Hand-over after the visit to a builder of welding cells

They weld thin sheet steel housings by laser with filler wire, and want a floor-mounted six-axis welding robot arm with a hollow wrist, a laser head and a wire feeder. Together with their sister plants they would take 4,000 a year.

**What it must do**
- Carry 12 kg at 1,440 mm reach, from the swing axis to the wrist centre. The tool's centre of mass may lie 50 mm ahead of the mounting face and 40 mm off its axis.
- Turn through at least 300° about its foot. The three axes that carry the arm need 200°/s, the three at the wrist 400°/s.
- Repeat within 0.1 mm at the wire tip.
- Let a hose package up to 45 mm thick run inside from the elbow to the tool face. Some cells will weld with an arc torch instead.
- Carry the feeder and a full 300 mm spool to ISO 544, about 15 kg.

**What it must fit**
- Risers with a 350 mm square top and four M16 bolts on a 260 mm square. Of the foot, only the connector may overhang, at the rear.
- Tools with a 62 mm pilot, eight M4 on a 56 mm circle and one 4 mm dowel on that circle.
- Their cabinet: 200 V three-phase, 1.5 kW.
- Fibre, gas and water come to the head from overhead.

**Where it works**
- Spatter, grinding dust and splashes: IP54.
- It is craned in over the fence. Under 200 kg with head and feeder, before wire.
- If control is lost, the three big axes must still stop at the end of their travel.
- Cables wear out first. The ones in the foot must be changed with the arm in place, and changing a battery, if there is one, must not lose the position.

**Price**
They will sign if the arm costs us no more than 10,000 euros, without head, feeder and cabinet.

The designer's answer:

**1. What 12 kg at full stretch asks**

I budget the moving masses as lower arm 20 kg, elbow 24, upper arm 13, wrist 4 and feeder 3. The tool's centre lies √(150² + 40²) = 155 mm from the bend axis. Gravity then asks:

- Shoulder: (12 × 1.44 + 4 × 1.34 + 13 × 1.13 + 27 × 0.71 + 20 × 0.3) × 9.81 ≈ 610 N m.
- Elbow: (12 × 0.83 + 4 × 0.73 + 13 × 0.51 + 27 × 0.1) × 9.81 ≈ 220 N m.
- Roll and bend: (12 × 0.155 + 4 × 0.06) × 9.81 ≈ 21 N m.
- Twist: 12 × 0.04 × 9.81 = 4.7 N m.

Each kilogram at the wrist costs the shoulder 13 N m. That decides most of what follows.

**2. Links, and where the wire rides**

The shoulder stands 155 mm ahead of the swing axis and 450 mm up. The lower arm is 614 mm long. The roll axis runs 200 mm above the elbow, and the wrist centre lies 640 mm along it. Reach is 155 + 614 + √(640² + 200²) = 1,440 mm.

A 15 kg spool at the elbow would load the shoulder with 15 × 9.81 × 0.614 = 90 N m, so it stands on the turret. Only the feeder rides behind the elbow, aimed up at the passage.

**3. Three big joints**

Two-stage cycloidal reducers bring their own main bearings, so the castings need no bearing seats there.

| Axis | Motor | Ratio | Rated / peak, N m | Speed |
|---|---|---|---|---|
| Swing | 1.3 kW | 104 | 410 / 1,030 | 260°/s |
| Shoulder | 1.8 kW | 120 | 600 / 1,500 | 230°/s |
| Elbow | 1 kW | 107 | 245 / 610 | 260°/s |

At full stretch the swing turns about 87 kg m². Its peak gives 1,030 / 87 = 12 rad/s², or 200°/s in 0.3 s. The static tilting moment is about 730 N m against the bearing's 1,660, and the controller limits acceleration to stay inside that.

A hollow swing reducer would let the cables rise through the middle. It costs more, and the price aim rules it out. The motor stands on the axis, and the harness rolls in a loop round the reducer's pedestal.

**4. A roll drive that leaves the middle free**

A 45 mm package needs a 50 mm bore, so a 55 mm tube runs through the roll shaft. A motor on the axis would block it. A hollow strain wave unit that clears 55 mm is far larger and dearer than 80 N m calls for.

The 400 W motor therefore lies across the arm and drives a 60:1 hypoid pinion and hollow ring, offset 30 mm. The price is friction. At an estimated efficiency of 0.48, less 4 N m for seals and bearings, 1.27 × 60 × 0.48 − 4 = 32.6 N m remain. I rate it at 27.

The pinion's thrust is 80 / 0.030 = 2.7 kN at the peak. It goes into a separate back-to-back pair of 7904 bearings, and the motor's shaft is only keyed in.

**5. Wrist motors in the upper arm**

Motors at the elbow would need two nested shafts round the 55 mm tube. Instead, two 150 W motors lie across the upper arm above the tube. They cost the elbow 0.72 × 9.81 × (0.305 + 0.37) = 4.8 N m.

- Bend: belt and size 17 strain wave unit, 80 × 24/30 = 64:1, 23 N m rated, 470°/s.
- Twist: belt, spur pair and hollow hypoid, 30/24 × 51/63 × 40 = 40.5:1, 13 N m rated, 700°/s.

Picked shims of 0.3 to 0.7 mm set both hypoids' backlash.

**6. Iron below the shoulder, aluminium above**

Base and turret are ductile iron, where mass does little harm. The four links beyond are A356-T6, since iron would weigh over 2.6 times as much for the same walls.

The lower arm is a box 104 × 62 mm with 10 mm walls. The shoulder's 1,500 N m peak gives under 30 MPa in it, core holes included, so stiffness and casting set the wall.

Upper arm and roll shaft meet at seven M6 screws with 98 kN of preload. Bare heads would press aluminium at 14,000 / 44 = 320 MPa. A steel ring under them brings that down to about 50.

**7. When control is lost**

On the swing, a steel dog meets a polyurethane-capped mild steel bar at 171°. The drive's peak is 1,030 / 0.098 = 10.5 kN. At the bar's neck that gives about 210 MPa, below the 235 MPa yield. In an overrun the bar bends and is replaced. But at 260°/s the arm brings 87 × 4.54² / 2 ≈ 900 J. Fully yielding, the neck resists with some 18 kN, and a drive that still pushes cancels 10.5 of them. That leaves 900 / 7.5 = 120 mm to bend, more than the bar has.

Shoulder and elbow have polyurethane-faced blocks against cast abutments.

**8. Cables that can be changed**

Three harnesses serve the motors, with inline plugs in the turret's cable box and under the elbow hood. The base harness comes out through the rear window. A 104 mm square hatch on the left reaches both ties of its loop. From the turret a conduit climbs outside the lower arm. The wrist's wires coil round the tube to take up the roll.

The encoders' battery pack is changed with the cabinet's 5 V supply on, which keeps the position meanwhile. It sits on the rear plate beside the 200 V socket, so a lockable four-pole switch comes with the arm, to be wired into the cabinet ahead of the amplifiers and the brakes' 24 V. Locked off, it cuts the motor and brake circuits, so that the brakes hold the arm, and leaves the 5 V on. The manual has the rear plate opened only then, and once the amplifiers have discharged.

**9. Keeping dust out and grease in**

A V-ring closes the slot under the turret. Lip seals and O-rings close the grease rooms, and gaskets or liquid gasket the covers. Condensate leaves the base by four drains.

**Making, at 4,000 a year**
- Base, turret, lower arm, elbow housing: sand cast on cores, milled.
- Upper arm, wrist body: gravity die cast on a sand core, milled.
- Side covers, hood, elbow cap: die cast A380.
- Shafts, rings, caps: turned C45, 42CrMo4 or 6061. Spur gears: 16MnCr5, hardened.
- Gear cover, tool adapter, head plate: milled 6061.
- Flat covers, brackets, stop bar: laser-cut S235, bent where needed, with no dies to pay for.
- Bought: motors with brakes and encoders, reducers, hypoid sets, bearings, belts, seals, head, feeder, and the lockable switch, which goes into the cabinet and isn't in the model.

**Assembly**
1. Base, stop bar, swing reducer; turret with its motor base; swing motor.
2. Shoulder reducer, lower arm, motor; then the elbow likewise.
3. Roll pinion, shaft, motor; upper arm, root ring, tube.
4. Wrist, built on the bench, then set in the fork; belts.
5. Harnesses, covers, feeder, spool stand, head.

Service: with the wrist off, the tube's push-in seal pulls out, and the root screws can be retightened past the tube.

**Check**
- 12 kg at 1,440 mm: reach met. Held still at full stretch, the shoulder carries about 610 N m, slightly over its reducer's 600 rated. The motor gives 7.2 × 120 = 864 before losses. The reducer's life with long work out there must be worked out from the cells' cycle before release, then tested; too short a life calls for the next size up.
- Tool's centre of mass: met on roll, about 23 of 27 N m with the upper arm's own imbalance, and on twist, 4.7 of 13. With hypoid friction the twist may give only about 11. Not shown on bend: 21 of 23 is a thin margin on an estimated efficiency, to be tested. If it fails, a larger wrist pulley must raise the 64:1; 470°/s leaves room for that.
- Range and speed: met; 340°, at least 230 and 470°/s.
- 0.1 mm repeatability: to be tested.
- 45 mm package: the passage is met, 50 mm to the tool face; how far the package lets the wrist bend is to be tested. The laser head's adapter narrows it to 40, enough for the wire liner. An arc torch can use the same flange and passage, but it and the feeder need insulated mounts, which aren't in the model yet.
- Spool: met; hub 50 mm, room for 300 mm, and 15 kg at full swing speed puts under 50 MPa in the stand's 235 MPa steel.
- Riser, bolts, tool pattern: met; the foot is 300 mm square, and the hatch reaches 159 mm from the axis.
- Supply: 200 V met; fibre, gas and water enter the head from above, met. Average power within 1.5 kW to be tested on a real cycle. Lifting at full stretch and 200°/s briefly takes 610 × 3.49 = 2.1 kW; whether their cabinet allows such peaks is still to be asked.
- IP54: to be tested.
- Mass: met at an estimated 163 kg; heavy castings could bring 174.
- Craning: M10 lifting threads round the turret; lift to be tested.
- End stops: not met on the swing, whose bar would fold under the dog at full speed; the swing's overrun is to be tested, and a new bar means lifting the turret off. Shoulder and elbow stops hold the drives' peak (1,500 / 0.114 = 13 kN, under 100 MPa in the shoulder's abutment; the elbow's 7 kN meets a thicker one), but a full-speed crash damages them; that it ends there is to be tested. Before release all three axes need crushable buffers for the full-speed energy with the drive still pushing. The swing's spare 40° gives them 34 mm an end, so its bar, dog and their screws must hold at least 10.5 + 900 / 34 = 37 kN, twice what folds the bar now; that this fits in the foot is still to be checked. For the shoulder and elbow, the energy, the buffers' stroke and the load on the cast abutments are still to be worked out. The model doesn't yet have these buffers or the stronger swing stop.
- Harness change: met; the axes are then set again at their mechanical zeros. Battery change: done with the lockable switch off and the 5 V supply on, to be tested.
- 10,000 euros: not costed; quotes for castings and bought parts must settle it before release. The solid swing reducer, hypoid roll drive, cast links and flat laser-cut covers serve it.
- Other weak spots: the base's foot may hold a small shrinkage void near its left edge; the foundry must add a feeder or chill there and prove it on a sectioned casting. Some milled edges that run out in cast skin need deburring by hand.

design.py (build123d, millimetres) builds the pieces and their assembly, and ends with product, the parts list, where each made piece names the folder of its shop programs. Its other words: bodies: what moves as one, the first standing still; joins: how the copies of a body hold; joints: a tree, each at 0 in the pose drawn; couples: gears, screws, belts and cables; cables: drawn only; order: each copy with the way it comes from, and how far; show: about six seconds of the product at work; stands: false if it is held, hung or bolted down; mounted: what a wall, door or bench holds; yearly: how many are made in a year; spec: the ratings, loads, sizes and flows of such a product; drives: what moves each axis; tools: tool points with their payload; harnesses: wires and cables with their ends, holds and runs, cut to length. Part 1 of 5:

FILE: design.py
"""Six-axis hollow-wrist welding robot, 12 kg, 1,440 mm reach, with a laser head and a wire feeder."""
import contextlib
import functools
import math
from bisect import bisect
from collections import defaultdict, namedtuple
from itertools import accumulate

from build123d import *


# ---------------------------------------------------------------- machined features
# way: the side that the tool comes from; level: the finished face on that axis; above: metal that may stand over it.
# Points and corners (u, v, radius) lie across the axis: y, z on X; x, z on Y; x, y on Z.
Flat = namedtuple("Flat", "name way level corners above fit", defaults=(False,))  # fit: its walls take a finish pass
Seat = namedtuple("Seat", "name way level at d depth above cored fit hub", defaults=(0, 0, False, 0))  # hub: what stays in the middle of a ring groove
Holes = namedtuple("Holes", "name way level points d depth kind spot above", defaults=("drill", 0, 0))
Back = namedtuple("Back", "name way level at d above")  # a round face on the far side of a bore, cut through that bore

Thread = namedtuple("Thread", "pitch clear spot head key")  # ISO 261, ISO 273 medium, ISO 4762
METRIC = {3: Thread(0.5, 3.4, 6.5, 5.5, 2.5), 4: Thread(0.7, 4.5, 8, 7, 3), 5: Thread(0.8, 5.5, 10, 8.5, 4), 6: Thread(1, 6.6, 11, 10, 5),
          8: Thread(1.25, 9, 15, 13, 6), 10: Thread(1.5, 11, 18, 16, 8), 16: Thread(2, 18, 32, 24, 14),
          20: Thread(1.5, 20.5, 0, 0, 0), 32: Thread(1.5, 32.5, 0, 0, 0)}  # fine threads: pinion nut, cable glands
WASHER = {5: (9, 1), 8: (15, 1.6)}  # ISO 7092, 300 HV, captive under the reducer screws that bear on aluminium
WIDE_WASHER = (10, 1)  # ISO 7089 for M5, likewise
LEAD_IN, DRILL_POINT, STOCK = 0.5, 140, 3
EDGE_BREAK = 0.3  # round the milled faces of the castings; these edges are drawn square
PLAY, WIDE_PLAY, PRESS = 0.04, 0.12, 0.01  # on the diameter: pilots, pilots over 100, bearing seats
PIN_PLAY = 0.02  # on a pressed dowel, in the piece that comes off it
NIP = 0.25  # gap under a piece that clamps a bearing ring: more than the ring (0 / -0.12) and the seat (0.05) can stray
SHIM = 0.5  # picked from 0.3 to 0.7 to set a hypoid's backlash
CENTRE = (0, 0)


def polar(r, angle, at=CENTRE):
    return at[0] + r * math.cos(math.radians(angle)), at[1] + r * math.sin(math.radians(angle))


def circle(d, count, start=0, at=CENTRE):
    return [polar(d / 2, start + 360 * k / count, at) for k in range(count)]


def oblong(u0, u1, v0, v1, r=0):
    return [(u0, v0, r), (u1, v0, r), (u1, v1, r), (u0, v1, r)]


def square(side, r=0, at=CENTRE):
    return oblong(at[0] - side / 2, at[0] + side / 2, at[1] - side / 2, at[1] + side / 2, r)


def grid(us, vs):
    return [(u, v) for u in us for v in vs]


def shifted(points, at):
    return [(p[0] + at[0], p[1] + at[1], *p[2:]) for p in points]


def swung(points, angle, at=CENTRE):
    return [(*polar(math.hypot(*p[:2]), math.degrees(math.atan2(p[1], p[0])) + angle, at), *p[2:]) for p in points]


def turns(corners):
    """Each corner with its radius, the ways in and out, and the angle that it turns through (left is positive)."""
    for before, here, after in zip(corners[-1:] + corners[:-1], corners, corners[1:] + corners[:1]):
        p = Vector(*here[:2])
        a, b = (p - Vector(*before[:2])).normalized(), (Vector(*after[:2]) - p).normalized()
        yield p, (here[2] if len(here) > 2 else 0), a, b, math.atan2(a.cross(b).Z, a.dot(b))


def grown(corners, by, least=1):
    """The outline that lies so far outside this one."""
    hand = math.copysign(1, sum(t[4] for t in turns(corners)))
    out = []
    for p, r, a, b, turn in turns(corners):
        q = p + Vector(a.Y + b.Y, -a.X - b.X) * (hand * by / (1 + a.dot(b)))
        out.append((q.X, q.Y, r and max(r + by * math.copysign(1, turn * hand), least)))
    return out


def named(cuts, name):
    return next(cut for cut in cuts if cut.name == name)


def tapped(name, way, level, points, size, depth, spot=0, above=0):
    return Holes(name, way, level, points, size, depth, "tap", spot, above)


def cleared(name, way, level, points, size, depth, under=0):
    return Holes(name, way, level, points, METRIC[size].clear, depth + 1, "drill", METRIC[size].spot * bool(under), under)


def sunk(name, way, level, points, size, depth):
    """Counterbores on holes that are drilled from the other side."""
    return cleared(name, way, level, points, size, 0, depth)._replace(kind="spot")


def spotted(name, way, level, points, d, above):
    """Round faces with no hole of their own."""
    return Holes(name, way, level, points, 0, 0, "spot", d, above)


def zero_notch(way, level, radii, deep, angle=90, at=CENTRE, wide=3):
    """One of two notches that take a key together when their axis stands at zero"""
    return Flat("zero notch", way, level, swung(oblong(*radii, -wide / 2, wide / 2, wide / 2 - 0.2), angle, at), deep)


# ---------------------------------------------------------------- axes
SHOULDER = (155, 450)
LOWER_ARM, ROLL_OFFSET, UPPER_ARM, FLANGE_OFFSET = 614, 200, 640, 100
LEAN, RISE, DROOP = -34, 9, 54
PASSAGE = 50
# Each axis has a mechanical zero, to master its encoder: two notches for a key on swing, roll and twist, two reamed holes for a pin on shoulder, elbow and bend.

# ---------------------------------------------------------------- bought drives
Servo = namedtuple("Servo", "side length pilot circle screw shaft reach key key_long plug_side")
SWING_MOTOR = Servo(130, 195, 110, 145, 8, 22, 45, 6, 28, 1)
SHOULDER_MOTOR = Servo(130, 222, 110, 145, 8, 22, 45, 6, 28, -1)
ELBOW_MOTOR = Servo(100, 172, 95, 115, 6, 22, 45, 6, 28, 1)
ROLL_MOTOR = Servo(80, 98, 70, 90, 5, 11, 25, 4, 14, -1)  # of the flat kind
WRIST_MOTOR = Servo(40, 105, 30, 46, 3, 8, 30, 3, 10, 0)
MAIN_MOTORS = (SWING_MOTOR, SHOULDER_MOTOR, ELBOW_MOTOR)
MOTOR_FLANGE, ENCODER_LENGTH, SOCKET_MOUTH = 12, 50, 16

# Cycloidal reducers, measured from the carrier's face, the motor toward +z
Cycloid = namedtuple("Cycloid", "outer pilot carrier length flange case_holes case_screw carrier_holes carrier_screw ratio")
SWING_GEAR = Cycloid(159, 136, 118, 65, 44, circle(147, 12, 15), 6, circle(88, 9, 10), 10, 104)
SHOULDER_GEAR = Cycloid(183, 156, 136, 70, 46, circle(170, 12, 15), 8, circle(88, 12, 15), 10, 120)
ELBOW_GEAR = Cycloid(133, 113, 94, 62, 44, circle(123, 16), 5, circle(70, 9), 8, 107)
CASE_FRONT, CASE_FLANGE, WEB = 8, 24, 44  # WEB: from the carrier's face to the motor's
INPUT_SEAL, INPUT_SCREW_SEAT = (35, 47, 7), -49
CARRIER_RING = 46  # O-ring between the input bore and the carrier's screws, squeezed 25%
GREASE_WAY = 8  # grease goes in behind each reducer, and comes out of the input bore on its other side, under the seal

# Hypoid sets with a one-start pinion. mesh: the pitch point's place along the pinion; radius: the pinion's pitch radius
Hypoid = namedtuple("Hypoid", "ratio offset mesh radius addendum")
ROLL_HYPOID, TWIST_HYPOID = Hypoid(60, 30, -42, 8, 0.9), Hypoid(40, 30, 27, 7, 1.3)
HYPOID_FLANK, TIP_ROOM, HYPOID_PLAY = 25, 0.25, 0.2


def carrier_side(gear, way, level, at, rim, cored):
    """Room for a reducer's case, and its carrier's pilot, under a face that stands rim over the carrier's."""
    out = 1 if way[0] == "+" else -1
    return [Seat("case room", way, level + out * rim, at, gear.pilot + 4, rim - 5, 0, cored),
            Seat("carrier pilot", way, level + out * 5, at, gear.carrier, 5, 0, 0, True)]


def motor_side(gear, motor, way, level, at):
    """A motor's pilot and screws, the input seal, and the carrier's screws, which lie under the motor."""
    out = 1 if way[0] == "+" else -1
    return [Seat("motor pilot", way, level, at, motor.pilot, 6, 0, 0, True),
            Seat("input bore", way, level - out * 6, at, 40, WEB - 5),
            Seat("input seal seat", way, level - out * 6, at, INPUT_SEAL[1], 14, 0, 40, True),
            cleared("carrier screws", way, level - out * 18, shifted(gear.carrier_holes, at), gear.carrier_screw, WEB - 18, 12)._replace(spot=18),
            tapped("motor screws", way, level, circle(motor.circle, 4, 45, at), motor.screw, 16)]


# Hard stops of shoulder and elbow, a degree past the controller's range: a lug of the lower arm squeezes a pad against a cast abutment,
# so that the pad's screw carries no load. They hold the drive's peak torque; after a crash at speed the pad is changed
Stop = namedtuple("Stop", "at radius level faces lug")  # faces: the pads' angles; lug: its ends' angles on the arm
PAD_WIDE, PAD_LONG, PAD_HIGH, PAD_SOFT, PAD_SCREW, PAD_SEAT, ABUTMENT_TOP, ZERO_PIN = 22, 20, 22, 5, 12.5, 15, -85, 8


def at_pads(stop, points):
    """Points given outward from each pad's middle and back from its face, where they lie in the casting."""
    return [swung([(stop.radius + p[0], hand * p[1], *p[2:]) for p in points], angle, stop.at) for angle, hand in zip(stop.faces, (1, -1))]


def stop_cuts(stop):
    seats = at_pads(stop, oblong(-PAD_WIDE / 2 - 6, PAD_WIDE / 2 + 8, -8, PAD_LONG, 5.5))
    return [*(Flat("stop pad seat", "-Y", stop.level, seat, stop.level - ABUTMENT_TOP) for seat in seats),
            tapped("stop pads", "-Y", stop.level, sum(at_pads(stop, [(0, PAD_SCREW)]), []), 6, 12)]


def sector(radius, start, end, at=CENTRE, wide=PAD_WIDE):
    """The outline of a curved block between two angles."""
    stretch = 1 / math.cos(math.radians(end - start) / 2)
    side = lambda r: [(*polar(r, start, at), 1.5), (*polar(r * stretch, (start + end) / 2, at), 0.88 * r), (*polar(r, end, at), 1.5)]
    return side(radius + wide / 2) + side(radius - wide / 2)[::-1]


# ---------------------------------------------------------------- base
FOOT, FOOT_HIGH, ANCHOR_SQUARE, BASE_HIGH, BASE_REAR = 300, 20, 260, 150, -282
ANCHOR_HOLES = [corner[:2] for corner in square(ANCHOR_SQUARE)]
SWING_LEVEL, BASE_FLOOR, PEDESTAL_R, LOOP_WALL_R = 116, 12, 84, 137
PEDESTAL_TOP = SWING_LEVEL - SWING_GEAR.flange
LOOP_R, LOOP_ANGLE, SWING_ZERO = 120, 120, 110
# A hand reaches both ties of the swing's cable loop through this window, so the harness is changed with the arm in place
LOOP_FACE, LOOP_WINDOW, LOOP_COVER, LOOP_SCREWS = 151, oblong(-100, 4, 22, 126, 10), oblong(-111, 15, 11, 137, 6), grid((-105.5, 9.5), (17, 74, 131))
STOP_ANGLE, STOP_R, STOP_THICK, STOP_HEAD, STOP_SEAT, STOP_FOOT, STOP_NECK, STOP_TOP, CAP_WALL = 171, 98, 15, 13, 18, 42, 113, 125, 2
STOP_FACES, STOP_SCREWS = (STOP_THICK / 2 - STOP_R, -STOP_THICK / 2 - STOP_R), grid((-STOP_R,), (-36, 36))
STOP_BAR = [(hand * y, z, r) for hand in (1, -1) for y, z, r in
            [(49, STOP_SEAT, 1), (49, STOP_FOOT, 1), (21, STOP_FOOT, 7), (12.5, 102.5, 6), (STOP_HEAD / 2, 108.5, 9), (STOP_HEAD / 2, STOP_TOP, 1.5)][::hand]]
STOP_BAR_CUTS = [cleared("screws", "+Z", STOP_FOOT, STOP_SCREWS, 10, STOP_FOOT - STOP_SEAT)]
GREASE_INLET, BOND_FACE, BOND_AT = (-30, 44), -244, (-56, 25)
REAR_PLATE, REAR_WINDOW = oblong(-82, 82, 4, 102, 8), oblong(-66, 66, 14, 92, 8)
REAR_SCREWS = grid((-74, 74), (16, 53, 90))
GASKET, GASKET_SHEET = 1, 1.2  # screwed down, and free
DRAIN_ANGLES = (20, 110, 218, 300)
DRAINS = Holes("drains", "-Z", 5, [polar(104, a) for a in DRAIN_ANGLES], 6.8, BASE_FLOOR - 3)
BASE_CUTS = [
    Flat("mounting face", "-Z", 0, oblong(BASE_REAR - 40, 190, -190, 190), STOCK),
    *(Flat("drain groove", "-Z", 2, swung(oblong(112, 225, -5.5, 5.5, 5.2), angle), 2) for angle in DRAIN_ANGLES),
    tapped("loop mount", "-Z", 0, [polar(LOOP_R, LOOP_ANGLE)], 4, BASE_FLOOR + 2),
    Seat("rim", "+Z", BASE_HIGH, CENTRE, 310, 0, STOCK, 270),
    zero_notch("+Z", BASE_HIGH - 8, (147, 160), 8, SWING_ZERO, wide=8),
    Seat("pedestal face", "+Z", PEDESTAL_TOP, CENTRE, 162, 0, STOCK, 120),
    Seat("case pilot", "+Z", PEDESTAL_TOP, CENTRE, SWING_GEAR.pilot, 19, 0, 124, True),
    tapped("case screws", "+Z", PEDESTAL_TOP, SWING_GEAR.case_holes, 6, 13),
    tapped("stop bar screws", "-Z", 0, STOP_SCREWS, 10, STOP_SEAT + 2),
    spotted("stop bar seats", "+Z", STOP_SEAT, STOP_SCREWS, 30, STOCK + 1),
    Flat("loop cover face", "+Y", LOOP_FACE, oblong(-120, 25, -10, 150), 8),
    tapped("loop cover screws", "+Y", LOOP_FACE, LOOP_SCREWS, 4, 8),
    cleared("anchor holes", "-Z", 0, ANCHOR_HOLES, 16, FOOT_HIGH),
    sunk("anchors", "+Z", FOOT_HIGH - 2, ANCHOR_HOLES, 16, 3),
    Holes("locating holes", "-Z", 0, grid((134,), (-102, 102)), 12, FOOT_HIGH + 3, "ream"),
    tapped("grease plugs", "-Y", -136, [GREASE_INLET], 10, 12, 18, 14),
    Holes("grease ways", "-Y", -136, [GREASE_INLET], 8.5, 94),
    Flat("rear face", "-X", BASE_REAR, oblong(-125, 125, -30, 140), 6),
    tapped("plate screws", "-X", BASE_REAR, REAR_SCREWS, 5, 10),
    tapped("earth screw", "-X", BOND_FACE, [BOND_AT], 6, 12, 15, 2)]  # its spot face is masked from the paint

SWING_MOTOR_LEVEL = SWING_LEVEL + WEB
MOTOR_BASE_D, GREASE_OUTLET, OUTLET_LEVEL = 200, (0, -80), 19
TURRET_SCREWS = grid((-35, 35), (-82, 82)) + grid((-82, 82), (-35, 35))
TURRET_PIN, TURRET_PIN_AT = (12, 20), (-84, 0)
DOG_WIDE, DOG_RADII, DOG_STEP, DOG_SEAT, DOG_SCREW = 12, (72, 87, 108), 12, 35, (78, 0)  # the flanks of its slot carry it
DOG_PLAY = 0.3  # in its slot: more than the two milled widths stray, less than its screw has in its hole
DOG = oblong(DOG_RADII[0], DOG_RADII[2], STOP_NECK - SWING_LEVEL, DOG_SEAT, 1)
DOG_CUTS = [Flat("step", "-Z", DOG_STEP, oblong(60, DOG_RADII[1], -16, 16, 8), DOG_STEP + SWING_LEVEL - STOP_NECK), cleared("screw", "-Z", DOG_STEP, [DOG_SCREW], 6, DOG_SEAT - DOG_STEP)]
# Turned pieces: (diameter, from, to) along z, outside and inside
MOTOR_BASE = ([(132, -4, 12), (MOTOR_BASE_D - WIDE_PLAY, 12, WEB)],
              [(SWING_GEAR.carrier, -4, 0), (40, 0, WEB - 20), (INPUT_SEAL[1], WEB - 20, WEB - 6), (SWING_MOTOR.pilot, WEB - 6, WEB)])
MOTOR_BASE_CUTS = [named(motor_side(SWING_GEAR, SWING_MOTOR, "+Z", WEB, CENTRE), "carrier screws"),
                   tapped("motor screws", "+Z", WEB, circle(SWING_MOTOR.circle, 4, 45), SWING_MOTOR.screw, 35),
                   cleared("turret screw holes", "+Z", WEB, TURRET_SCREWS, 8, WEB - 29), sunk("turret screws", "-Z", 29, TURRET_SCREWS, 8, 17),
                   Holes("turret pin", "+Z", WEB, [TURRET_PIN_AT], TURRET_PIN[0] - 2 * PRESS, 13, "ream"),
                   tapped("dog screw", "+Z", WEB, [DOG_SCREW], 6, WEB - DOG_SEAT + 2),
                   Flat("dog slot", "-Z", DOG_SEAT, oblong(66.5, 112, -DOG_WIDE / 2, DOG_WIDE / 2, 5.2), DOG_SEAT - DOG_STEP),
                   tapped("grease plugs", "+Z", WEB, [GREASE_OUTLET], 10, 20),
                   tapped("cross plug", "-Y", -MOTOR_BASE_D / 2, [(0, OUTLET_LEVEL)], 8, 12), Holes("grease way", "-Y", 12 - MOTOR_BASE_D / 2, [(0, OUTLET_LEVEL)], 6.8, 68.5)]

# ---------------------------------------------------------------- turret
SKIRT, TURRET_FLOOR, LID_LEVEL = 152, 182, 242
SHOULDER_LEVEL, UPRIGHT_FACE = -42, -65
# Rows: z, rear x, front x, right y, left y, fullness (left, right), parting
BOWL = [(146, -152, 152, -152, 152, 2, 0), (175, -152, 157, -151, 153, 2, 0), (215, -150, 175, -138, 156, (2.1, 2.1), 0),
        (260, -142, 198, -114, 160, (2.2, 2.8), 0), (305, -130, 219, -92, 164, (2.4, 3.8), 0), (360, -120, 238, -76, 168, (2.5, 5), 0)]
BOWL_WALL = 10
BOWL_RIM = [(-275, LID_LEVEL + STOCK, 0), (-68, LID_LEVEL + STOCK, 50), (60, 333, 120), (275, 333, 0), (275, 368, 0), (-275, 368, 0)]
UPRIGHT = [(72, 170, 0), (135, 170, 0), (222, 318, 250), (250, 418, 180), (250, 546, 94), (60, 546, 94), (60, 425, 80), (72, 385, 60)]
UPRIGHT_POCKET = [(40, 190, 5), (130, 190, 8), (206, 320, 60), (230, 410, 3), (85, 410, 3), (85, 345, 8), (40, 345, 5)]
CABLE_BOX = [(-50, -146, 0), (-205, -150, 25), (-246, 0, 330), (-190, 146, 50), (-50, 142, 0)]
BOX_ROOM = [(-102, -132, 8), (-192, -133, 14), (-227, 0, 300), (-178, 128, 34), (-102, 126, 8)]
LID = [(x, y, 4 if x > -100 else r) for x, y, r in grown(BOX_ROOM, 14)]
LID_SCREWS = [(-96, -136), (-193, -138), (-218, -50), (-212, 50), (-172, 130), (-96, 130)]
STAND_AT, STAND_HOLES = (-134, 152), grid((30,), (-26, 26))
STAND_SCREWS = [(STAND_AT[0] - v, STAND_AT[1] + u) for u, v in STAND_HOLES]
MARK_THICK, MARK_HOLES, TURRET_MARK, TURRET_TOP = 2, grid((-10, 10), (0,)), (110, -48), 566
NOSE = [(-95, 178, 14), (12, 186, 12), (12, 250, 14), (-8, 274, 14), (-56, 274, 20), (-80, 246, 14)]
NOSE_FACE, SLEEVE_EXIT, GLAND_THREAD = 10, (-174, 220), 32
NOSE_SIDE, NOSE_COVER, NOSE_WINDOW, NOSE_SCREWS = -202, grown(NOSE, -4), oblong(-62, -12, 206, 240, 8), [(-79, 191), (-1, 197), (-13, 261), (-57, 258)]
SHOULDER_STOP = Stop(SHOULDER, 114, UPRIGHT_FACE + 2, (229, 302), (98, 138))
SHOULDER_ZERO, SHOULDER_OUTLET = polar(SHOULDER_STOP.radius, 113), (SHOULDER[0], -28)
V_RING, V_RING_ROOM = (272, 285, 8), 6  # seals the slot between base and turret
BOX_FLOOR, BOX_TIES = 178, [(-166, -10), (-126, -114), (-162, 92)]
# The folded robot is craned by M10 swivel eyes, or shipped on brackets, at four places round the turret
RIGHT_LUG, LEFT_LUG, LUG, LUG_THREADS, LUG_FACES = (87, 180), (45, 192), oblong(-35, 35, -17, 17, 10), grid((-17, 17), (0,)), (-198, 173)
BOX_THREADS, LEDGE_THREAD, LEDGE_FACE = [(-175, 181), (-197, 189)], (STAND_AT[0], 229), 196
TURRET_CUTS = [
    Seat("skirt face", "-Z", SKIRT, CENTRE, 320, 0, 8, 130),
    Seat("motor base pilot", "-Z", SKIRT, CENTRE, MOTOR_BASE_D, SWING_MOTOR_LEVEL - SKIRT, 0, 130, True),
    tapped("motor base screws", "-Z", SWING_MOTOR_LEVEL, TURRET_SCREWS, 8, 25),
    tapped("loop mount", "-Z", SKIRT, [polar(LOOP_R, LOOP_ANGLE)], 4, 10),
    tapped("box mounts", "-Z", 163, BOX_TIES, 4, 17),
    Seat("V-ring groove", "-Z", SKIRT, CENTRE, V_RING[1] + 3, V_RING_ROOM, hub=V_RING[0]),
    zero_notch("-Z", SKIRT + 8, (147, 160), 8, SWING_ZERO, wide=8),
    Holes("motor base pin", "-Z", SWING_MOTOR_LEVEL, [TURRET_PIN_AT], TURRET_PIN[0], 9, "ream"),
    Seat("reducer face", "-Y", UPRIGHT_FACE, SHOULDER, 196, 0, STOCK, 152),
    *carrier_side(SHOULDER_GEAR, "-Y", SHOULDER_LEVEL, SHOULDER, SHOULDER_LEVEL - UPRIGHT_FACE, 134),
    *stop_cuts(SHOULDER_STOP),
    Holes("zero hole", "-Y", -61, shifted([SHOULDER_ZERO], SHOULDER), ZERO_PIN, 63, "ream"),
    Flat("nose side", "-Y", NOSE_SIDE, oblong(-104, 22, 168, 284, 10), 2),
    tapped("nose screws", "-Y", NOSE_SIDE, NOSE_SCREWS, 4, 8),
    Flat("right lifting lug", "-Y", LUG_FACES[0], shifted(grown(LUG, 2), RIGHT_LUG), STOCK),
    tapped("right lifting threads", "-Y", LUG_FACES[0], shifted(LUG_THREADS, RIGHT_LUG), 10, 18),
    tapped("right rear lifting threads", "-Y", -146, BOX_THREADS, 10, 16, 20, 4),
    Flat("left lifting lug", "+Y", LUG_FACES[1], shifted(grown(LUG, 2), LEFT_LUG), STOCK),
    tapped("left lifting threads", "+Y", LUG_FACES[1], shifted(LUG_THREADS, LEFT_LUG), 10, 18),
    tapped("left rear lifting thread", "+Y", LEDGE_FACE, [LEDGE_THREAD], 10, 18, 20, 2),
    Flat("motor face", "+Y", SHOULDER_LEVEL + WEB, square(136, 20, SHOULDER), 10),
    *motor_side(SHOULDER_GEAR, SHOULDER_MOTOR, "+Y", SHOULDER_LEVEL + WEB, SHOULDER),
    Holes("drain of the motor well", "+Y", 149, [(-12, 166)], 8, 82, "drill", 10, 5),
    Flat("lid face", "+Z", LID_LEVEL, oblong(-252, -86, -152, 200), 7),
    tapped("lid screws", "+Z", LID_LEVEL, LID_SCREWS, 5, 11),
    Flat("zero mark face", "+Z", TURRET_TOP, oblong(70, 150, -80, 20, 10), 7),
    tapped("zero mark", "+Z", TURRET_TOP, shifted(MARK_HOLES, TURRET_MARK), 4, 9),
    tapped("stand screws", "+Z", LID_LEVEL, STAND_SCREWS, 8, 18),
    tapped("grease plugs", "+Z", 552, [SHOULDER_OUTLET], 10, 12, 18, 2),
    Holes("grease way", "+Z", 540, [SHOULDER_OUTLET], GREASE_WAY, 71),
    tapped("sleeve exit", "+X", NOSE_FACE, [SLEEVE_EXIT], GLAND_THREAD, 16, 42, 6)]

# ---------------------------------------------------------------- lower arm
ARM_FACE, ARM_PARTING, ARM_WALL = -88, -118, 10
ELBOW = (0, LOWER_ARM)
# Rows: z, rear x, front x, outer y, inner y
BEAM = [(z, x0, x1, y0, y1, 6, ARM_PARTING) for z, x0, x1, y0, y1 in [
    (20, -88, 86, -147, -91), (80, -88, 62, -149, -91), (160, -89, 27, -152, -90), (245, -96, 10, -152, -90), (330, -105, 0, -152, -90),
    (410, -106, -2, -152, -90), (480, -101, 3, -150, -90), (545, -89, 19, -147, -91), (605, -67, 46, -143, -91)]]
CORE_HOLES, CORE_HOLE_D = [(-46, 254), (-55, 431)], 58
SADDLE_AT, SADDLE_SLANT, SADDLE_FACE = (-49, 290), 7, -154
SADDLE_HOLES = grid((-36, 36), (-28, 28))
SADDLE_SCREWS = swung(SADDLE_HOLES, SADDLE_SLANT, SADDLE_AT)
ELBOW_STOP, EAR_ANGLE = Stop(CENTRE, 86, -64, (2, 62), (-147, -84)), -112
ELBOW_ZERO = polar(ELBOW_STOP.radius, EAR_ANGLE)
LUG_FACE, ARM_MARKS, MARK_FACE = -71, [(-62, 156), (-70, 492)], -92
ARM_HOLES = [(-12, 333), (-26, 316), (-22, 296), (-9, 287), (-80, 324), (-92, 313), (-79, 305), (-78, 283), (-88, 268), (-9, 222)]
SWELLING = [(-30, 364, 8), (3, 352, 20), (15, 332, 25), (24, 271, 25), (14, 250, 15), (-18, 240, 8)]
LOWER_ARM_CUTS = [
    Seat("shoulder face", "+Y", ARM_FACE, CENTRE, 192, 0, STOCK, 140),
    Seat("shoulder pilot", "+Y", ARM_FACE, CENTRE, SHOULDER_GEAR.pilot, 23, 0, 142, True),
    Seat("elbow face", "+Y", ARM_FACE, ELBOW, 141, 0, STOCK, 98),
    Seat("elbow pilot", "+Y", ARM_FACE, ELBOW, ELBOW_GEAR.pilot, 17, 0, 100, True),
    Flat("gate stub", "+Y", ARM_PARTING - 11, oblong(-26, 26, -114, -93, 9), 44),
    tapped("equipment holes", "+Y", -92, ARM_HOLES, 6, 18, 9, 2),
    Holes("zero holes", "+Y", LUG_FACE, [SHOULDER_ZERO, *shifted([ELBOW_ZERO], ELBOW)], ZERO_PIN, 12, "ream"),
    *(Flat("zero mark face", "+Y", MARK_FACE, shifted(oblong(-9, 9, -20, 20, 5), at), STOCK) for at in ARM_MARKS),
    tapped("zero marks", "+Y", MARK_FACE, [(x, z + u) for x, z in ARM_MARKS for u, _ in MARK_HOLES], 4, 10),
    Holes("shoulder screws", "-Y", -138, SHOULDER_GEAR.case_holes, METRIC[8].clear, 51, "drill", 20, 16),
    cleared("elbow screws", "-Y", -134, shifted(ELBOW_GEAR.case_holes, ELBOW), 5, 46, 16),
    Flat("saddle face", "-Y", SADDLE_FACE, square(150, 10, SADDLE_AT), STOCK),
    tapped("saddle screws", "-Y", SADDLE_FACE, SADDLE_SCREWS, 5, 10)]
GREASE_PORTS = [tapped("shoulder plugs", "-Y", -165, [(0, 0), (-12, -34)], 10, 16), tapped("elbow plugs", "-Y", -155, shifted([(0, 0), (0, 24)], ELBOW), 10, 16)]

# ---------------------------------------------------------------- elbow housing
ELBOW_LEVEL, HUB_FACE, HUB_R, LEG_SLANT = -44, -66, 71, 48
# Rows: along the leg, front, rear, right y, left y
LEG = [(s, t0, t1, y0, y1, 3.5, 0) for s, t0, t1, y0, y1 in [
    (-12, -68, 56, -56, 24), (30, -80, 57, -59, 42), (75, -85, 36, -58, 53), (120, -86, 11, -55, 55), (165, -86, 14, -55, 57), (220, -86, 36, -57, 63), (272, -86, 40, -44, 46)]]
ROLL = (0, ROLL_OFFSET)
BARREL_R, BARREL_REAR, BARREL_FRONT = 72, 72, 228
ROLL_BEARING, ROLL_BEARING_AT = (80, 120, 16), 200
ROLL_PINION_AT, ROLL_MOTOR_LEVEL = (152, ROLL_OFFSET - ROLL_HYPOID.offset), -88
ROLL_FRONT_SEAL, ROLL_REAR_SEAL, PINION_SEAL = (92, 110, 8), (80, 95, 8), (28, 38, 5)
# The pinion's thrust, 0.9 kN rated and 2.7 kN at the peak, goes into its own back-to-back pair (C 7.3 kN, C0 4.5 kN each); the motor only turns it
PINION_BEARING, PINION_PAIR, PINION_THREAD = (20, 37, 9), (57, 66, 75), 20
PINION_BOSS_D, PINION_CAP_D, PINION_CAP_PILOT, PINION_CAP_FACE, PINION_CAP_SCREWS = 80, 98, 50, 78, circle(60, 4)
HOOD = [(104, 254, 16), (97, 175, 80), (68, 112, 14), (122, 78, 16), (205, 122, 50), (208, 204, 50), (176, 254, 26)]
HOOD_FACE, HOOD_HIGH, HOOD_LUG, COVER_WALL = -115, 76, 8, 3
HOOD_SCREWS = [(140, 249), (202.5, 197), (150, 98.5), (104.5, 205)]
CAP_AT, CAP_D, CAP_FACE = (104, 52), 64, 56
CAP_SCREWS, NAME_PAD = circle(52, 3, 65), [(194, 113, 3), (122, 117, 4), (102, 89, 4), (140, 65, 4)]
CLAMP_SCREWS, REAR_COVER_SCREWS = circle(128, 8, 22.5), circle(132, 4, 45)
TAB_SCREWS, TAB = swung(grid((79,), (-12, 12)), EAR_ANGLE), oblong(-6, 26, -5, 5, 1)
NOTCH_HOLE, NOTCH_D = (93, 118), 26  # the elbow motor's plugs pass it
# The gland stands on a plate of its own, and the hood comes off past it by an open notch
ENTRY_AT, ENTRY_ANGLE = (96.3, 94.2), 90 + math.degrees(math.atan2(HOOD[3][1] - HOOD[2][1], HOOD[3][0] - HOOD[2][0]))
ENTRY_HIGH, HOOD_DRAFT, GLAND_SEAT, GLAND_THICK, GLAND_SIDES, GLAND_SCREWS = 44, 3, 10, 4, (-21, 21), grid((25,), (-13, 13))
GLAND_PLATE = [(33, GLAND_THICK / 2 - GLAND_SEAT),
               *((COVER_WALL + 0.2 + GLAND_THICK / 2 + high * math.tan(math.radians(HOOD_DRAFT)), high) for high in (GLAND_THICK / 2 - GLAND_SEAT, ENTRY_HIGH + 22))]
GLAND_SHELF, HOOD_BOSS_END = (-107, -94), -98  # as cast
COIL_HOLE, COIL_BOSS_D, COIL_FACE, COIL_END = (103, 144), 17, -56, -28  # the drill starts on the flat face of the boss, under the hood
BRACKET_FACE, BRACKET_SCREWS, ELBOW_OUTLET = -78, grid((-44, -16), (-14, 14)), (-30, 0)
ELBOW_CUTS = [
    Seat("reducer face", "-Y", HUB_FACE, CENTRE, 146, 0, STOCK, 80),
    *carrier_side(ELBOW_GEAR, "-Y", ELBOW_LEVEL, CENTRE, ELBOW_LEVEL - HUB_FACE, 83),
    *stop_cuts(ELBOW_STOP),
    Holes("zero hole", "-Y", -61, [ELBOW_ZERO], ZERO_PIN, 66, "ream"),
    Flat("hood face", "-Y", HOOD_FACE, oblong(45, 235, 50, 280, 10), STOCK),
    Flat("gland plate seat", "-Y", HOOD_FACE + GLAND_SEAT, swung(oblong(2.4, 38, -25, 25, 3.2), ENTRY_ANGLE, ENTRY_AT), GLAND_SEAT),
    tapped("gland plate screws", "-Y", HOOD_FACE + GLAND_SEAT, swung(GLAND_SCREWS, ENTRY_ANGLE, ENTRY_AT), 5, 14),
    Seat("pinion cap face", "-Y", NIP - PINION_CAP_FACE, ROLL_PINION_AT, PINION_BOSS_D + 3, 0, STOCK),
    Seat("pinion cap room", "-Y", HOOD_FACE, ROLL_PINION_AT, PINION_CAP_D + 2.5, NIP - HOOD_FACE - PINION_CAP_FACE, 0, PINION_CAP_D),
    Seat("pinion cap pilot", "-Y", NIP - PINION_CAP_FACE, ROLL_PINION_AT, PINION_CAP_PILOT, 4 - NIP, 0, 0, True),
    Seat("pinion bore", "-Y", 4 - PINION_CAP_FACE, ROLL_PINION_AT, 22, 42),
    Seat("pinion bearing seat", "-Y", 4 - PINION_CAP_FACE, ROLL_PINION_AT, PINION_BEARING[1], PINION_CAP_FACE - 4 - PINION_PAIR[0], 0, 22, True),
    Seat("inner ring relief", "-Y", -PINION_PAIR[0], ROLL_PINION_AT, 31, 4, 0, 22),
    tapped("pinion cap screws", "-Y", NIP - PINION_CAP_FACE, shifted(PINION_CAP_SCREWS, ROLL_PINION_AT), 4, 10),
    Holes("coil hole", "-Y", COIL_FACE, [COIL_HOLE], 9, 38),
    tapped("hood screws", "-Y", HOOD_FACE, HOOD_SCREWS, 4, 10),
    Seat("motor face", "+Y", ELBOW_LEVEL + WEB, CENTRE, 133, 0, 7),
    Flat("ear face", "+Y", ELBOW_LEVEL + WEB, swung(oblong(52, 106, -30, 30, 9), EAR_ANGLE), STOCK + 1),
    tapped("tab screws", "+Y", ELBOW_LEVEL + WEB, TAB_SCREWS, 5, 10),
    *(tapped("equipment hole", "+Y", y - 2, [(210, z)], 3, 4, 5, 4) for y, z in (polar(BARREL_R, angle, ROLL) for angle in (4, 12, 28, 36))),
    *motor_side(ELBOW_GEAR, ELBOW_MOTOR, "+Y", ELBOW_LEVEL + WEB, CENTRE),
    Seat("cap face", "+Y", CAP_FACE, CAP_AT, CAP_D + 8, 0, 6),
    tapped("cap screws", "+Y", CAP_FACE, shifted(CAP_SCREWS, CAP_AT), 4, 9),
    Seat("lead bush face", "+Y", -1, NOTCH_HOLE, NOTCH_D + 5, 0, 56),
    Seat("lead hole", "+Y", -1, NOTCH_HOLE, NOTCH_D, 12),
    Seat("barrel front", "+X", BARREL_FRONT, ROLL, 176, 0, 6, 100),
    Seat("clamp ring room", "+X", BARREL_FRONT, ROLL, 137, 12 + NIP, 0, 108, True),
    Seat("roll bearing seat", "+X", BARREL_FRONT - 12 - NIP, ROLL, ROLL_BEARING[1], ROLL_BEARING[2] - NIP, 0, 108, True),
    Seat("ring gear way", "+X", ROLL_BEARING_AT, ROLL, 114, 12, 0, 108),
    tapped("clamp screws", "+X", BARREL_FRONT - 12, shifted(CLAMP_SCREWS, ROLL), 4, 12),
    zero_notch("+X", BARREL_FRONT - 5, (BARREL_R - 2, BARREL_R + 3), 5, at=ROLL),
    Seat("barrel rear", "-X", BARREL_REAR, ROLL, 148, 0, 6, 110),
    Seat("rear cover pilot", "-X", BARREL_REAR, ROLL, 122, 5, 0, 112, True),
    Seat("rear seal seat", "-X", 130, ROLL, ROLL_REAR_SEAL[1], 8, 1, 82, True),
    tapped("rear cover screws", "-X", BARREL_REAR, shifted(REAR_COVER_SCREWS, ROLL), 4, 9),
    Flat("bracket face", "-X", BRACKET_FACE, oblong(-85, 25, -50, 50, 10), 6),
    tapped("bracket screws", "-X", BRACKET_FACE, BRACKET_SCREWS, 6, 13),
    tapped("grease outlet", "-X", BRACKET_FACE, [ELBOW_OUTLET], 10, 12),
    Holes("grease way", "-X", BRACKET_FACE + 12, [ELBOW_OUTLET], GREASE_WAY, 47),
    tapped("grease plugs", "+Z", ROLL_OFFSET + BARREL_R - 2, grid((157, 177), (0,)), 10, 14, 16, 3),  # in and out
    tapped("equipment lugs", "+Z", 280, grid((118,), (-38, 38)), 8, 14, 20, 6)]

# Roll shaft and its fittings, along the roll axis from the elbow's
TUBE_D, TUBE_FROM, TUBE_TO = 55, 56, 424
ROOT_FACE, RING_FACE = BARREL_FRONT + 1, 178
SHAFT_END = ROOT_FACE + 3 - NIP
ROLL_SHAFT = ([(ROLL_BEARING[0] - PLAY, 126, RING_FACE), (108, RING_FACE, 188), (86, 188, ROLL_BEARING_AT), (ROLL_BEARING[0] + PRESS, ROLL_BEARING_AT, SHAFT_END)],
              [(TUBE_D + 0.3, 126, SHAFT_END)])  # a glue gap round the turned tube
ROOT_SCREWS, WIRE_HOLE, RING_SCREWS = [polar(34, a) for a in (0, 45, 135, 180, 225, 270, 315)], polar(34, 90), circle(97, 6)
ROOT_PIN = polar(34, 247.5)
ROLL_SHAFT_CUTS = [tapped("arm screws", "+Z", SHAFT_END, ROOT_SCREWS, 6, 14), cleared("ring screws", "+Z", 188, RING_SCREWS, 5, 10),
                   Holes("arm pin", "+Z", SHAFT_END, [ROOT_PIN], 6 - 2 * PRESS, 9, "ream"),
                   Holes("wire way, front", "+Z", SHAFT_END, [WIRE_HOLE], 9, 56), Holes("wire way, rear", "-Z", 126, [WIRE_HOLE], 9, 54)]
SEAL_COLLAR = ([(ROLL_FRONT_SEAL[0], 216, ROOT_FACE)], [(ROLL_BEARING[0] + PLAY, 216, ROOT_FACE)])
CLAMP_RING = ([(137 - WIDE_PLAY, 216, 227)], [(106, 216, 219), (ROLL_FRONT_SEAL[1], 219, 227)])
CLAMP_RING_CUTS = [Holes("screws", "+Z", 222, CLAMP_SCREWS, 4.5, 7, "drill", 7.4, 5)]
REAR_SEAL_FACE, TUBE_V_RING = 64, (TUBE_D, 65, 7)  # the V-ring turns with the tube and shuts the coil's room
REAR_COVER = ([(96, 58, 62), (142, 62, BARREL_REAR), (122 - WIDE_PLAY, BARREL_REAR, 75)], [(70, 58, REAR_SEAL_FACE), (TUBE_D + 1.2, REAR_SEAL_FACE, 68), (112, 68, 75)])
REAR_COVER_CUTS = [cleared("screws", "-Z", 67, REAR_COVER_SCREWS, 4, 5, 5)]

# Roll pinion's fittings, along its axis from the roll axis outward
PINION_NUT = ([(PINION_SEAL[0], PINION_PAIR[2], 82.5)], [(17, PINION_PAIR[2], 82.5)])  # preloads the pair, and is the seal's track
PINION_NUT_CUTS = [Flat("spanner slot", "+Z", 81, oblong(-18, 18, -2.5, 2.5, 2.2), 1.5), tapped("thread", "+Z", 82.5, [CENTRE], PINION_THREAD, 11)]
PINION_CAP = ([(PINION_CAP_PILOT - PLAY, PINION_PAIR[2], PINION_CAP_FACE), (PINION_CAP_D, PINION_CAP_FACE, -ROLL_MOTOR_LEVEL)],
              [(32, PINION_PAIR[2], 77), (PINION_SEAL[1], 77, 83), (ROLL_MOTOR.pilot, 83, -ROLL_MOTOR_LEVEL)])
PINION_CAP_CUTS = [cleared("screws", "+Z", 81, PINION_CAP_SCREWS, 4, 4, 4), tapped("motor screws", "+Z", -ROLL_MOTOR_LEVEL, circle(ROLL_MOTOR.circle, 4, 45), 5, 12)]

# ---------------------------------------------------------------- upper arm
WRIST = (UPPER_ARM, 0)
CHEEK_FACE, COVER_HIGH, COVER_LUG = 81, 16.5, 9
RIGHT, LEFT = -1, 1
CHEEK = {RIGHT: [(240, 60, 9), (243, -40, 9), (455, -30, 500), (555, -38, 300), (660, -60, 45), (696, -22, 45), (696, 24, 45), (662, 59, 45), (410, 82, 900), (278, 76, 90)],
         LEFT: [(240, 60, 9), (243, -40, 9), (455, -30, 500), (555, -36, 300), (650, -48, 40), (681, -30, 14), (690, 16, 30), (672, 55, 16), (410, 82, 900), (278, 76, 90)]}
COVER_SCREWS = {RIGHT: [(246, 54), (249.5, -32.5), (335, -29.5), (425, -25.5), (570, -35), (669, -41), (690, 0), (669, 43), (560, 62.5), (490, 68.5), (420, 73.5), (348, 73)],
                LEFT: [(246, 54), (249.5, -32.5), (335, -29.5), (425, -25.5), (570, -32), (674, -27), (682.5, 15), (667, 48.5), (560, 60.5), (482, 68.5), (410, 73.5), (327, 72)]}
FORK_GAP = [(425, -45, 44), (490, -45, 60), (535, -60, 60), (730, -60, 0), (730, 70, 0), (540, 70, 60), (490, 45, 60), (425, 45, 44)]
ROOT_FLARE = [(0, 220), (BARREL_R, 220), (BARREL_R, 272, 50), (53, 325, 150), (47, 385, 200), (46.5, 450), (0, 450)]
WEB_FACE = 64
MOTOR_AT = {RIGHT: (305, 48.5), LEFT: (370, 48.5)}
MOTOR_PLATE = [(-37, -36, 5), (37, -36, 0), (37, 6, 5), (21, 20, 5), (-21, 20, 5), (-37, 6, 5)]
PLATE_SEAT = [(-40, -39, 6), (50, -39, 6), (50, -17, 6), (40, -12, 0), (40, 8, 6), (23, 21.5, 6), (-23, 21.5, 6), (-40, 8, 6)]
PLATE_SLOTS, PLATE_SLOT, PLATE_THICK = [(-29, -28), (-29, 0), (29, 0)], oblong(-4.25, 4.25, -2.25, 2.25, 2.2), 3
MOTOR_PLATE_HOLES = [([CENTRE], WRIST_MOTOR.pilot + 0.3), (circle(WRIST_MOTOR.circle, 4, 45), METRIC[3].clear)]
TENSION_LUG, TENSION_SIDES, TENSION_SCREW, TENSION_POST = [(37, 1.5), (44, 1.5), (44, 16)], (-36, -22), (-29, 11), 50
BEND_FLANGE, BEND_SCREWS, BEND_RATIO = -66, circle(71, 6), 80
TRUNNION_BEARING, BEND_ZERO = (35, 47, 7), (56, 8)
NOSE_RIB, RIB_FACE = [(680, -2, 0), (703, 0, 5), (703, 18, 12), (685, 52, 10), (665, 50, 0)], 77  # carries the zero hole, outside the gasket
DRIVER_WAY, TUBE_SEAL, TUBE_SEAL_AT = 80, (TUBE_D, 84, 12), 410  # the root screws and their driver come straight down the cored way, past the tube once its seal is pulled
ROOT_INSIDE, ROOT_SEAT = 246, 256
ROOT_RING = ([(DRIVER_WAY - 1, ROOT_INSIDE, ROOT_SEAT)], [(TUBE_D + 1, ROOT_INSIDE, ROOT_SEAT)])
ROOT_RING_CUTS = [cleared("screws", "+Z", ROOT_SEAT, ROOT_SCREWS, 6, ROOT_SEAT - ROOT_INSIDE), Holes("wire way", "+Z", ROOT_SEAT, [WIRE_HOLE], 9, ROOT_SEAT - ROOT_INSIDE + 1)]
WAY = {RIGHT: "-Y", LEFT: "+Y"}


def on_web(points, side):
    """Points of the motor plate, where it lies on that side. Its lug faces the wrist, so that the screw in it tightens the belt."""
    return shifted(points, MOTOR_AT[side])


def handed(points, side):
    return [(-side * p[0], *p[1:]) for p in points]


WEB_HOLES = [Holes("tie holes", WAY[side], side * (WEB_FACE + 2), grid((276, 296, 376, 396), (-1,)), 6.8, 24) for side in WAY]
UPPER_ARM_CUTS = [
    *[cut for side, hand in ((RIGHT, "right"), (LEFT, "left")) for cut in (
        Flat(f"{hand} cover face", WAY[side], side * CHEEK_FACE, oblong(200, 740, -85, 110), STOCK),
        Flat(f"{hand} motor plate seat", WAY[side], side * WEB_FACE, on_web(PLATE_SEAT, side), 15),
        tapped(f"{hand} plate screws", WAY[side], side * WEB_FACE, on_web(PLATE_SLOTS, side), 4, 10),
        tapped(f"{hand} cover screws", WAY[side], side * CHEEK_FACE, COVER_SCREWS[side], 4, 8))],
    Seat("bend reducer face", "-Y", BEND_FLANGE, WRIST, 82, 0, 5, 50),
    Seat("bend reducer pilot", "-Y", BEND_FLANGE, WRIST, 62, 23, 0, 52, True),
    tapped("bend reducer screws", "-Y", BEND_FLANGE, shifted(BEND_SCREWS, WRIST), 4, 11),
    Seat("trunnion face", "+Y", 77, WRIST, 58, 0, 4, 36),
    Seat("trunnion bearing seat", "+Y", 77, WRIST, TRUNNION_BEARING[1], 8, 0, 38, True),
    Holes("zero hole", "+Y", RIB_FACE, shifted([BEND_ZERO], WRIST), 4, 8, "ream"),
    Seat("root face", "-X", ROOT_FACE, CENTRE, 156, 0, 4, 46),
    Seat("shaft pilot", "-X", ROOT_FACE, CENTRE, ROLL_BEARING[0] + PLAY, 3, 0, 46, True),
    Seat("tube way", "-X", ROOT_FACE + 3, CENTRE, TUBE_D + 1, 18, 0, 46),
    Back("root ring face", "-X", ROOT_INSIDE, CENTRE, DRIVER_WAY + 2, STOCK),
    cleared("root screws", "-X", ROOT_FACE + 3, ROOT_SCREWS, 6, 15),
    Holes("root pin", "-X", ROOT_FACE + 3, [ROOT_PIN], 6, 9, "ream"),
    zero_notch("-X", ROOT_FACE + 5, (BARREL_R - 2, BARREL_R + 3), 5),
    Holes("wire way", "-X", ROOT_FACE + 3, [WIRE_HOLE], 9, 16)]

# ---------------------------------------------------------------- wrist
EAR_RIGHT, EAR_INSIDE, GEAR_FLOOR, GEAR_FACE, HEAD_FACE, HEAD_R = -42, -31, 52, 61, 80, 58
MODULE, DRIVER_TEETH, DRIVEN_TEETH, BACKLASH = 1, 63, 51, 0.06
PINION_AT = (math.sqrt((MODULE * (DRIVER_TEETH + DRIVEN_TEETH) / 2) ** 2 - TWIST_HYPOID.offset ** 2), -TWIST_HYPOID.offset)
MESH = math.degrees(math.atan2(TWIST_HYPOID.offset, PINION_AT[0]))
FLANGE_BEARING, FLANGE_SEAL, GEAR_BEARING, SHAFT_BEARING, SHAFT_SEAL = (70, 100, 13), (78, 90, 5), (40, 52, 7), (8, 16, 5), (10, 16, 4)
# The pinion's thrust, 0.4 kN rated and 1.3 kN at the peak, goes into a back-to-back pair (C 5.3 kN, C0 2.5 kN each), clamped inside by a nut and outside by the cartridge
TWIST_BEARING, TWIST_PAIR, CARTRIDGE_D, CARTRIDGE_FACE, CARTRIDGE_SCREWS = (10, 26, 8), (41, 49, 57), 30, 49, circle(36, 3, 95)
CARTRIDGE = ([(CARTRIDGE_D - 2 * PRESS, 43, CARTRIDGE_FACE), (42, CARTRIDGE_FACE, GEAR_FLOOR), (29, GEAR_FLOOR, 58.5)], [(TWIST_BEARING[1], 43, TWIST_PAIR[2]), (22, TWIST_PAIR[2], 58.5)])
CARTRIDGE_CUTS = [cleared("screws", "+Z", GEAR_FLOOR, [(x, -z) for x, z in CARTRIDGE_SCREWS], 3, 3)]
EAR = [(-41, -41, 40), (62, -46, 6), (62, 46, 6), (-41, 41, 40)]
GEAR_CASE = [(-42, -38, 36), (12, -44, 20), (32, -68, 10), (79, -68, 8), (79, 18, 8), (40, 42, 30), (-42, 42, 40)]
CHIN = [(34, -73, 8), (78, -73, 6), (78, -30, 3), (42, -30, 3)]
GEAR_COVER_SCREWS = [(-37, 0), (0, 37), (0, -37), (35, -60), (70, -59), (52, 22)]

# The pin next to the trunnion locates the gear cover by a reamed hole; the far one only clocks it, by a slot along the line of the two
GEAR_COVER_PINS = CLOCKING_PIN, LOCATING_PIN = [(58, -62), (38, 28)]
PIN_SLOT_WIDE, PIN_SLOT_LONG = 4 + PLAY, 5
PIN_LINE = math.degrees(math.atan2(LOCATING_PIN[1] - CLOCKING_PIN[1], LOCATING_PIN[0] - CLOCKING_PIN[0]))
PIN_SLOT = swung(oblong(-PIN_SLOT_LONG / 2, PIN_SLOT_LONG / 2, -PIN_SLOT_WIDE / 2, PIN_SLOT_WIDE / 2, 1.9), PIN_LINE, CLOCKING_PIN)
OUTPUT_SCREWS, TRUNNION_SCREWS, RETAINER_SCREWS, HUB_SCREWS = circle(27, 6), circle(25.5, 6, 30), circle(108, 6), circle(61.5, 6)
HUB_SEAT, WRIST_MARK, WRIST_MARK_FACE = 61.5, (22, 47), 41
# The size 17 unit stays shut: its output has six M5 on 27, and is screwed from the slot between the ears.
# The driver comes through the left cheek, gear cover, driver gear and left ear; trunnion and cap then close that way
OUTPUT_PIN, OUTPUT_SEAT, OUTPUT_FACE, OUTPUT_THREAD, EAR_LEFT, EAR_BORE = polar(19, 30), EAR_INSIDE - 2, -26, 10, 38, 47
OUTPUT_PIN_PROUD = 3.5  # the dowel is pressed into the bare ear, passes the cheek, and slips into the output: no press force reaches the unit's bearing
WRIST_CUTS = [
    Flat("gear cover face", "+Y", GEAR_FACE, oblong(-70, 110, -100, 70), STOCK),
    Seat("driver gear room", "+Y", GEAR_FACE, CENTRE, 66.5, GEAR_FACE - GEAR_FLOOR),
    Seat("driven gear room", "+Y", GEAR_FACE, PINION_AT, 54.5, GEAR_FACE - GEAR_FLOOR),
    Seat("gear bearing seat", "+Y", GEAR_FLOOR, CENTRE, GEAR_BEARING[1] + 2 * PRESS, GEAR_BEARING[2], 0, 0, True),
    Seat("ear bore", "+Y", GEAR_FLOOR - GEAR_BEARING[2], CENTRE, EAR_BORE, 8),
    spotted("seat of the output screws", "+Y", OUTPUT_SEAT, [CENTRE], 44, 5),
    Seat("cartridge face", "+Y", GEAR_FLOOR, PINION_AT, 43, GEAR_FLOOR - CARTRIDGE_FACE + NIP),
    Seat("cartridge seat", "+Y", CARTRIDGE_FACE - NIP, PINION_AT, CARTRIDGE_D, CARTRIDGE_FACE - NIP - TWIST_PAIR[0], 0, 0, True),
    Seat("pinion way", "+Y", TWIST_PAIR[0], PINION_AT, 19, 20),
    tapped("cartridge screws", "+Y", CARTRIDGE_FACE - NIP, shifted(CARTRIDGE_SCREWS, PINION_AT), 3, 6),
    tapped("gear cover screws", "+Y", GEAR_FACE, GEAR_COVER_SCREWS, 3, 8),
    Holes("gear cover pins", "+Y", GEAR_FACE, GEAR_COVER_PINS, 4 - 2 * PRESS, 6, "ream"),
    Seat("ear face", "-Y", EAR_RIGHT, CENTRE, 94, 0, 16),
    Seat("output pilot", "-Y", EAR_RIGHT, CENTRE, 48, 2, 0, 0, True),
    cleared("output screws", "-Y", EAR_RIGHT + 2, OUTPUT_SCREWS, 5, 8),
    Holes("output pin", "-Y", EAR_RIGHT + 2, [OUTPUT_PIN], 4 - 2 * PRESS, 10, "ream"),
    Seat("head face", "+X", HEAD_FACE - NIP, CENTRE, 130, 0, 5, 80),
    Seat("flange bearing seat", "+X", HEAD_FACE - NIP, CENTRE, FLANGE_BEARING[1], FLANGE_BEARING[2] - NIP, 0, 84, True),
    Seat("ring gear room", "+X", HEAD_FACE - FLANGE_BEARING[2], CENTRE, 92, 14, 0, 44),
    Seat("sleeve seat", "+X", 53, CENTRE, TUBE_D, 21, 0, 44, True),
    tapped("retainer screws", "+X", HEAD_FACE, RETAINER_SCREWS, 3, 8),
    Flat("slot between the ears", "-X", 33, oblong(EAR_INSIDE, 34, -58, 58, 9), 76),
    tapped("grease plugs", "-Z", -71, grid((54,), (-10, 10)), 10, 14, 16, 4),
    Flat("zero mark face", "+Z", WRIST_MARK_FACE, shifted(oblong(-21, 21, -12, 20, 3.2), WRIST_MARK), STOCK),
    tapped("zero mark", "+Z", WRIST_MARK_FACE, shifted(MARK_HOLES, WRIST_MARK), 4, 7.5),
    tapped("equipment holes", "+Z", 63, grid((67,), (-16, 16)), 4, 7)]
TOOL_PILOT, TOOL_SCREWS, TOOL_PIN = 62, circle(56, 8, 22.5), (0, 28)
HUB_END, SLEEVE_NECK, NECK_ROOM, NECK_END = 70, 52.4, 52.8, 87
RING_GROOVE = (57.3, 83, 85)  # for the glide ring that keeps the grease out of the passage
FLANGE = ([(FLANGE_BEARING[0] + PRESS, HUB_END, HEAD_FACE), (FLANGE_SEAL[0], HEAD_FACE, 87), (100, 87, 95), (TOOL_PILOT - PLAY, 95, FLANGE_OFFSET)],
          [(NECK_ROOM, HUB_END, NECK_END + 0.5), (PASSAGE, NECK_END + 0.5, FLANGE_OFFSET)])
FLANGE_CUTS = [tapped("tool screws", "+Z", FLANGE_OFFSET, TOOL_SCREWS, 4, 9), Holes("tool pin", "+Z", FLANGE_OFFSET, [TOOL_PIN], 4, 6, "ream"),
               zero_notch("+Z", 86.5, (48, 53), 8.5), tapped("ring screws", "-Z", HUB_END, HUB_SCREWS, 4, 9)]
RETAINER = ([(2 * HEAD_R, HEAD_FACE, 86)], [(FLANGE_SEAL[1], HEAD_FACE, 86)])
RETAINER_CUTS = [cleared("screws", "+Z", 86, RETAINER_SCREWS, 3, 6), zero_notch("+Z", 84, (48, HEAD_R + 3), 2)]
WRIST_SLEEVE = ([(60, 30, 33), (TUBE_D + 0.08, 33, 53), (SLEEVE_NECK, 53, NECK_END)], [(PASSAGE, 30, NECK_END)])
GEAR_COVER_TOP, TRUNNION_PILOT = GEAR_FACE + 7, 19
GEAR_COVER = grown(GEAR_CASE, -1)
GEAR_COVER_CUTS = [
    Seat("driven gear room", "-Y", GEAR_FACE, PINION_AT, 54.5, 2.5), Seat("nut room", "-Y", GEAR_FACE + 2.5, PINION_AT, 14, 3), Holes("zero hole", "+Y", GEAR_COVER_TOP, [BEND_ZERO], 4, 3.5, "ream"),
    Seat("trunnion pilot", "-Y", GEAR_FACE, CENTRE, TRUNNION_PILOT, 8, 0, 0, True), Holes("locating pin", "-Y", GEAR_FACE, [LOCATING_PIN], 4 + PIN_PLAY, 8, "ream"),
    Flat("slot of the clocking pin", "-Y", GEAR_COVER_TOP + 0.2, PIN_SLOT, GEAR_COVER_TOP + 0.2 - GEAR_FACE, True),
    cleared("driver ways", "-Y", GEAR_FACE, OUTPUT_SCREWS, 5, 7),
    tapped("trunnion screws", "-Y", GEAR_FACE, TRUNNION_SCREWS, 3, 8), cleared("screws", "+Y", GEAR_COVER_TOP - 3.5, GEAR_COVER_SCREWS, 3, 3.5, 3.5)]
TRUNNION = ([(TRUNNION_PILOT - PLAY, 64, GEAR_COVER_TOP), (38, GEAR_COVER_TOP, 70), (TRUNNION_BEARING[0] + PRESS, 70, 81.5)],
            [(SHAFT_SEAL[1], 64, 68.5), (13, 68.5, 75), (SHAFT_BEARING[1] - PRESS, 75, 81.5)])
SNAP_GROOVE = (33, 77, 78.6)  # DIN 471, 35 x 1.5
TRUNNION_CUTS = [Holes("screws", "+Z", 74, TRUNNION_SCREWS, 3.4, 7, "drill", 6, 7.5)]
GEAR_AT, GEAR_WIDE, GEAR_BORE = GEAR_FLOOR + 1, 7, 8
PULLEY_AT, PULLEY_WIDE, BELT_WIDE, BELT_PITCH, SMALL_PULLEY, LARGE_PULLEY = 82.5, 12, 9, 3, 24, 30  # HTD 3M
# Keys: shaft, width, from, to; 3 wide to JIS B 1301, as on the motors' shafts.
# At the peak of 1.8 N m those of the pulleys and the driver gear bear 54 MPa; the driven gear is also clamped by its nut
WRIST_KEY, DRIVER_KEY_AT, GEAR_KEY, SET_SCREW = (GEAR_BORE, WRIST_MOTOR.key, 0, WRIST_MOTOR.key_long), 48, (GEAR_BORE, 2, 56.5, 62.5), 4
KEYWAY_TOP = {2: 5, 3: 5.4}
GEAR_FOOT, CUP_TOP = GEAR_FLOOR - GEAR_BEARING[2], 62.8
# The driver stands in its bearing on a journal of its own, ready for the shaft; the driven gear is a cup over the cartridge
DRIVER_GEAR = ([(GEAR_BEARING[0] + PRESS, GEAR_FOOT, GEAR_FLOOR), (43, GEAR_FLOOR, GEAR_AT), (MODULE * (DRIVER_TEETH + 2), GEAR_AT, GEAR_AT + GEAR_WIDE)], [(GEAR_BORE, GEAR_FOOT, GEAR_AT + GEAR_WIDE)])
DRIVER_GEAR_CUTS = [Holes("driver ways", "+Z", GEAR_AT + GEAR_WIDE, swung(OUTPUT_SCREWS, -MESH), 8, GEAR_AT + GEAR_WIDE - GEAR_FOOT + 1)]
DRIVEN_GEAR = ([(MODULE * (DRIVEN_TEETH + 2), GEAR_AT, CUP_TOP)], [(GEAR_BORE, GEAR_AT, CUP_TOP)])
DRIVEN_GEAR_CUTS = [Seat("cup", "-Z", GEAR_AT, CENTRE, 43, TWIST_PAIR[2] - GEAR_AT), Seat("cartridge room", "-Z", TWIST_PAIR[2], CENTRE, 31, 2.3, hub=14)]
WRIST_SHAFT = ([(GEAR_BORE - PRESS, GEAR_FOOT, GEAR_AT + GEAR_WIDE), (SHAFT_SEAL[0], GEAR_AT + GEAR_WIDE, 75), (GEAR_BORE - PRESS, 75, 94)], [])
WRIST_SHAFT_CUTS = [Flat("keyway", "+X", 2.2, oblong(-1.5, 1.5, start, start + WRIST_MOTOR.key_long, 1.49), 2) for start in (DRIVER_KEY_AT, PULLEY_AT)]

# ---------------------------------------------------------------- tool and feeder
HEAD_SLANT, TOOL_HALF, ARCH_THICK = DROOP - RISE, 35, 6
ADAPTER, ADAPTER_THICK = oblong(-TOOL_HALF, TOOL_HALF, -40, 40, 3), 14
ADAPTER_SIDE_SCREWS = [(-31, 7), (31, 7)]
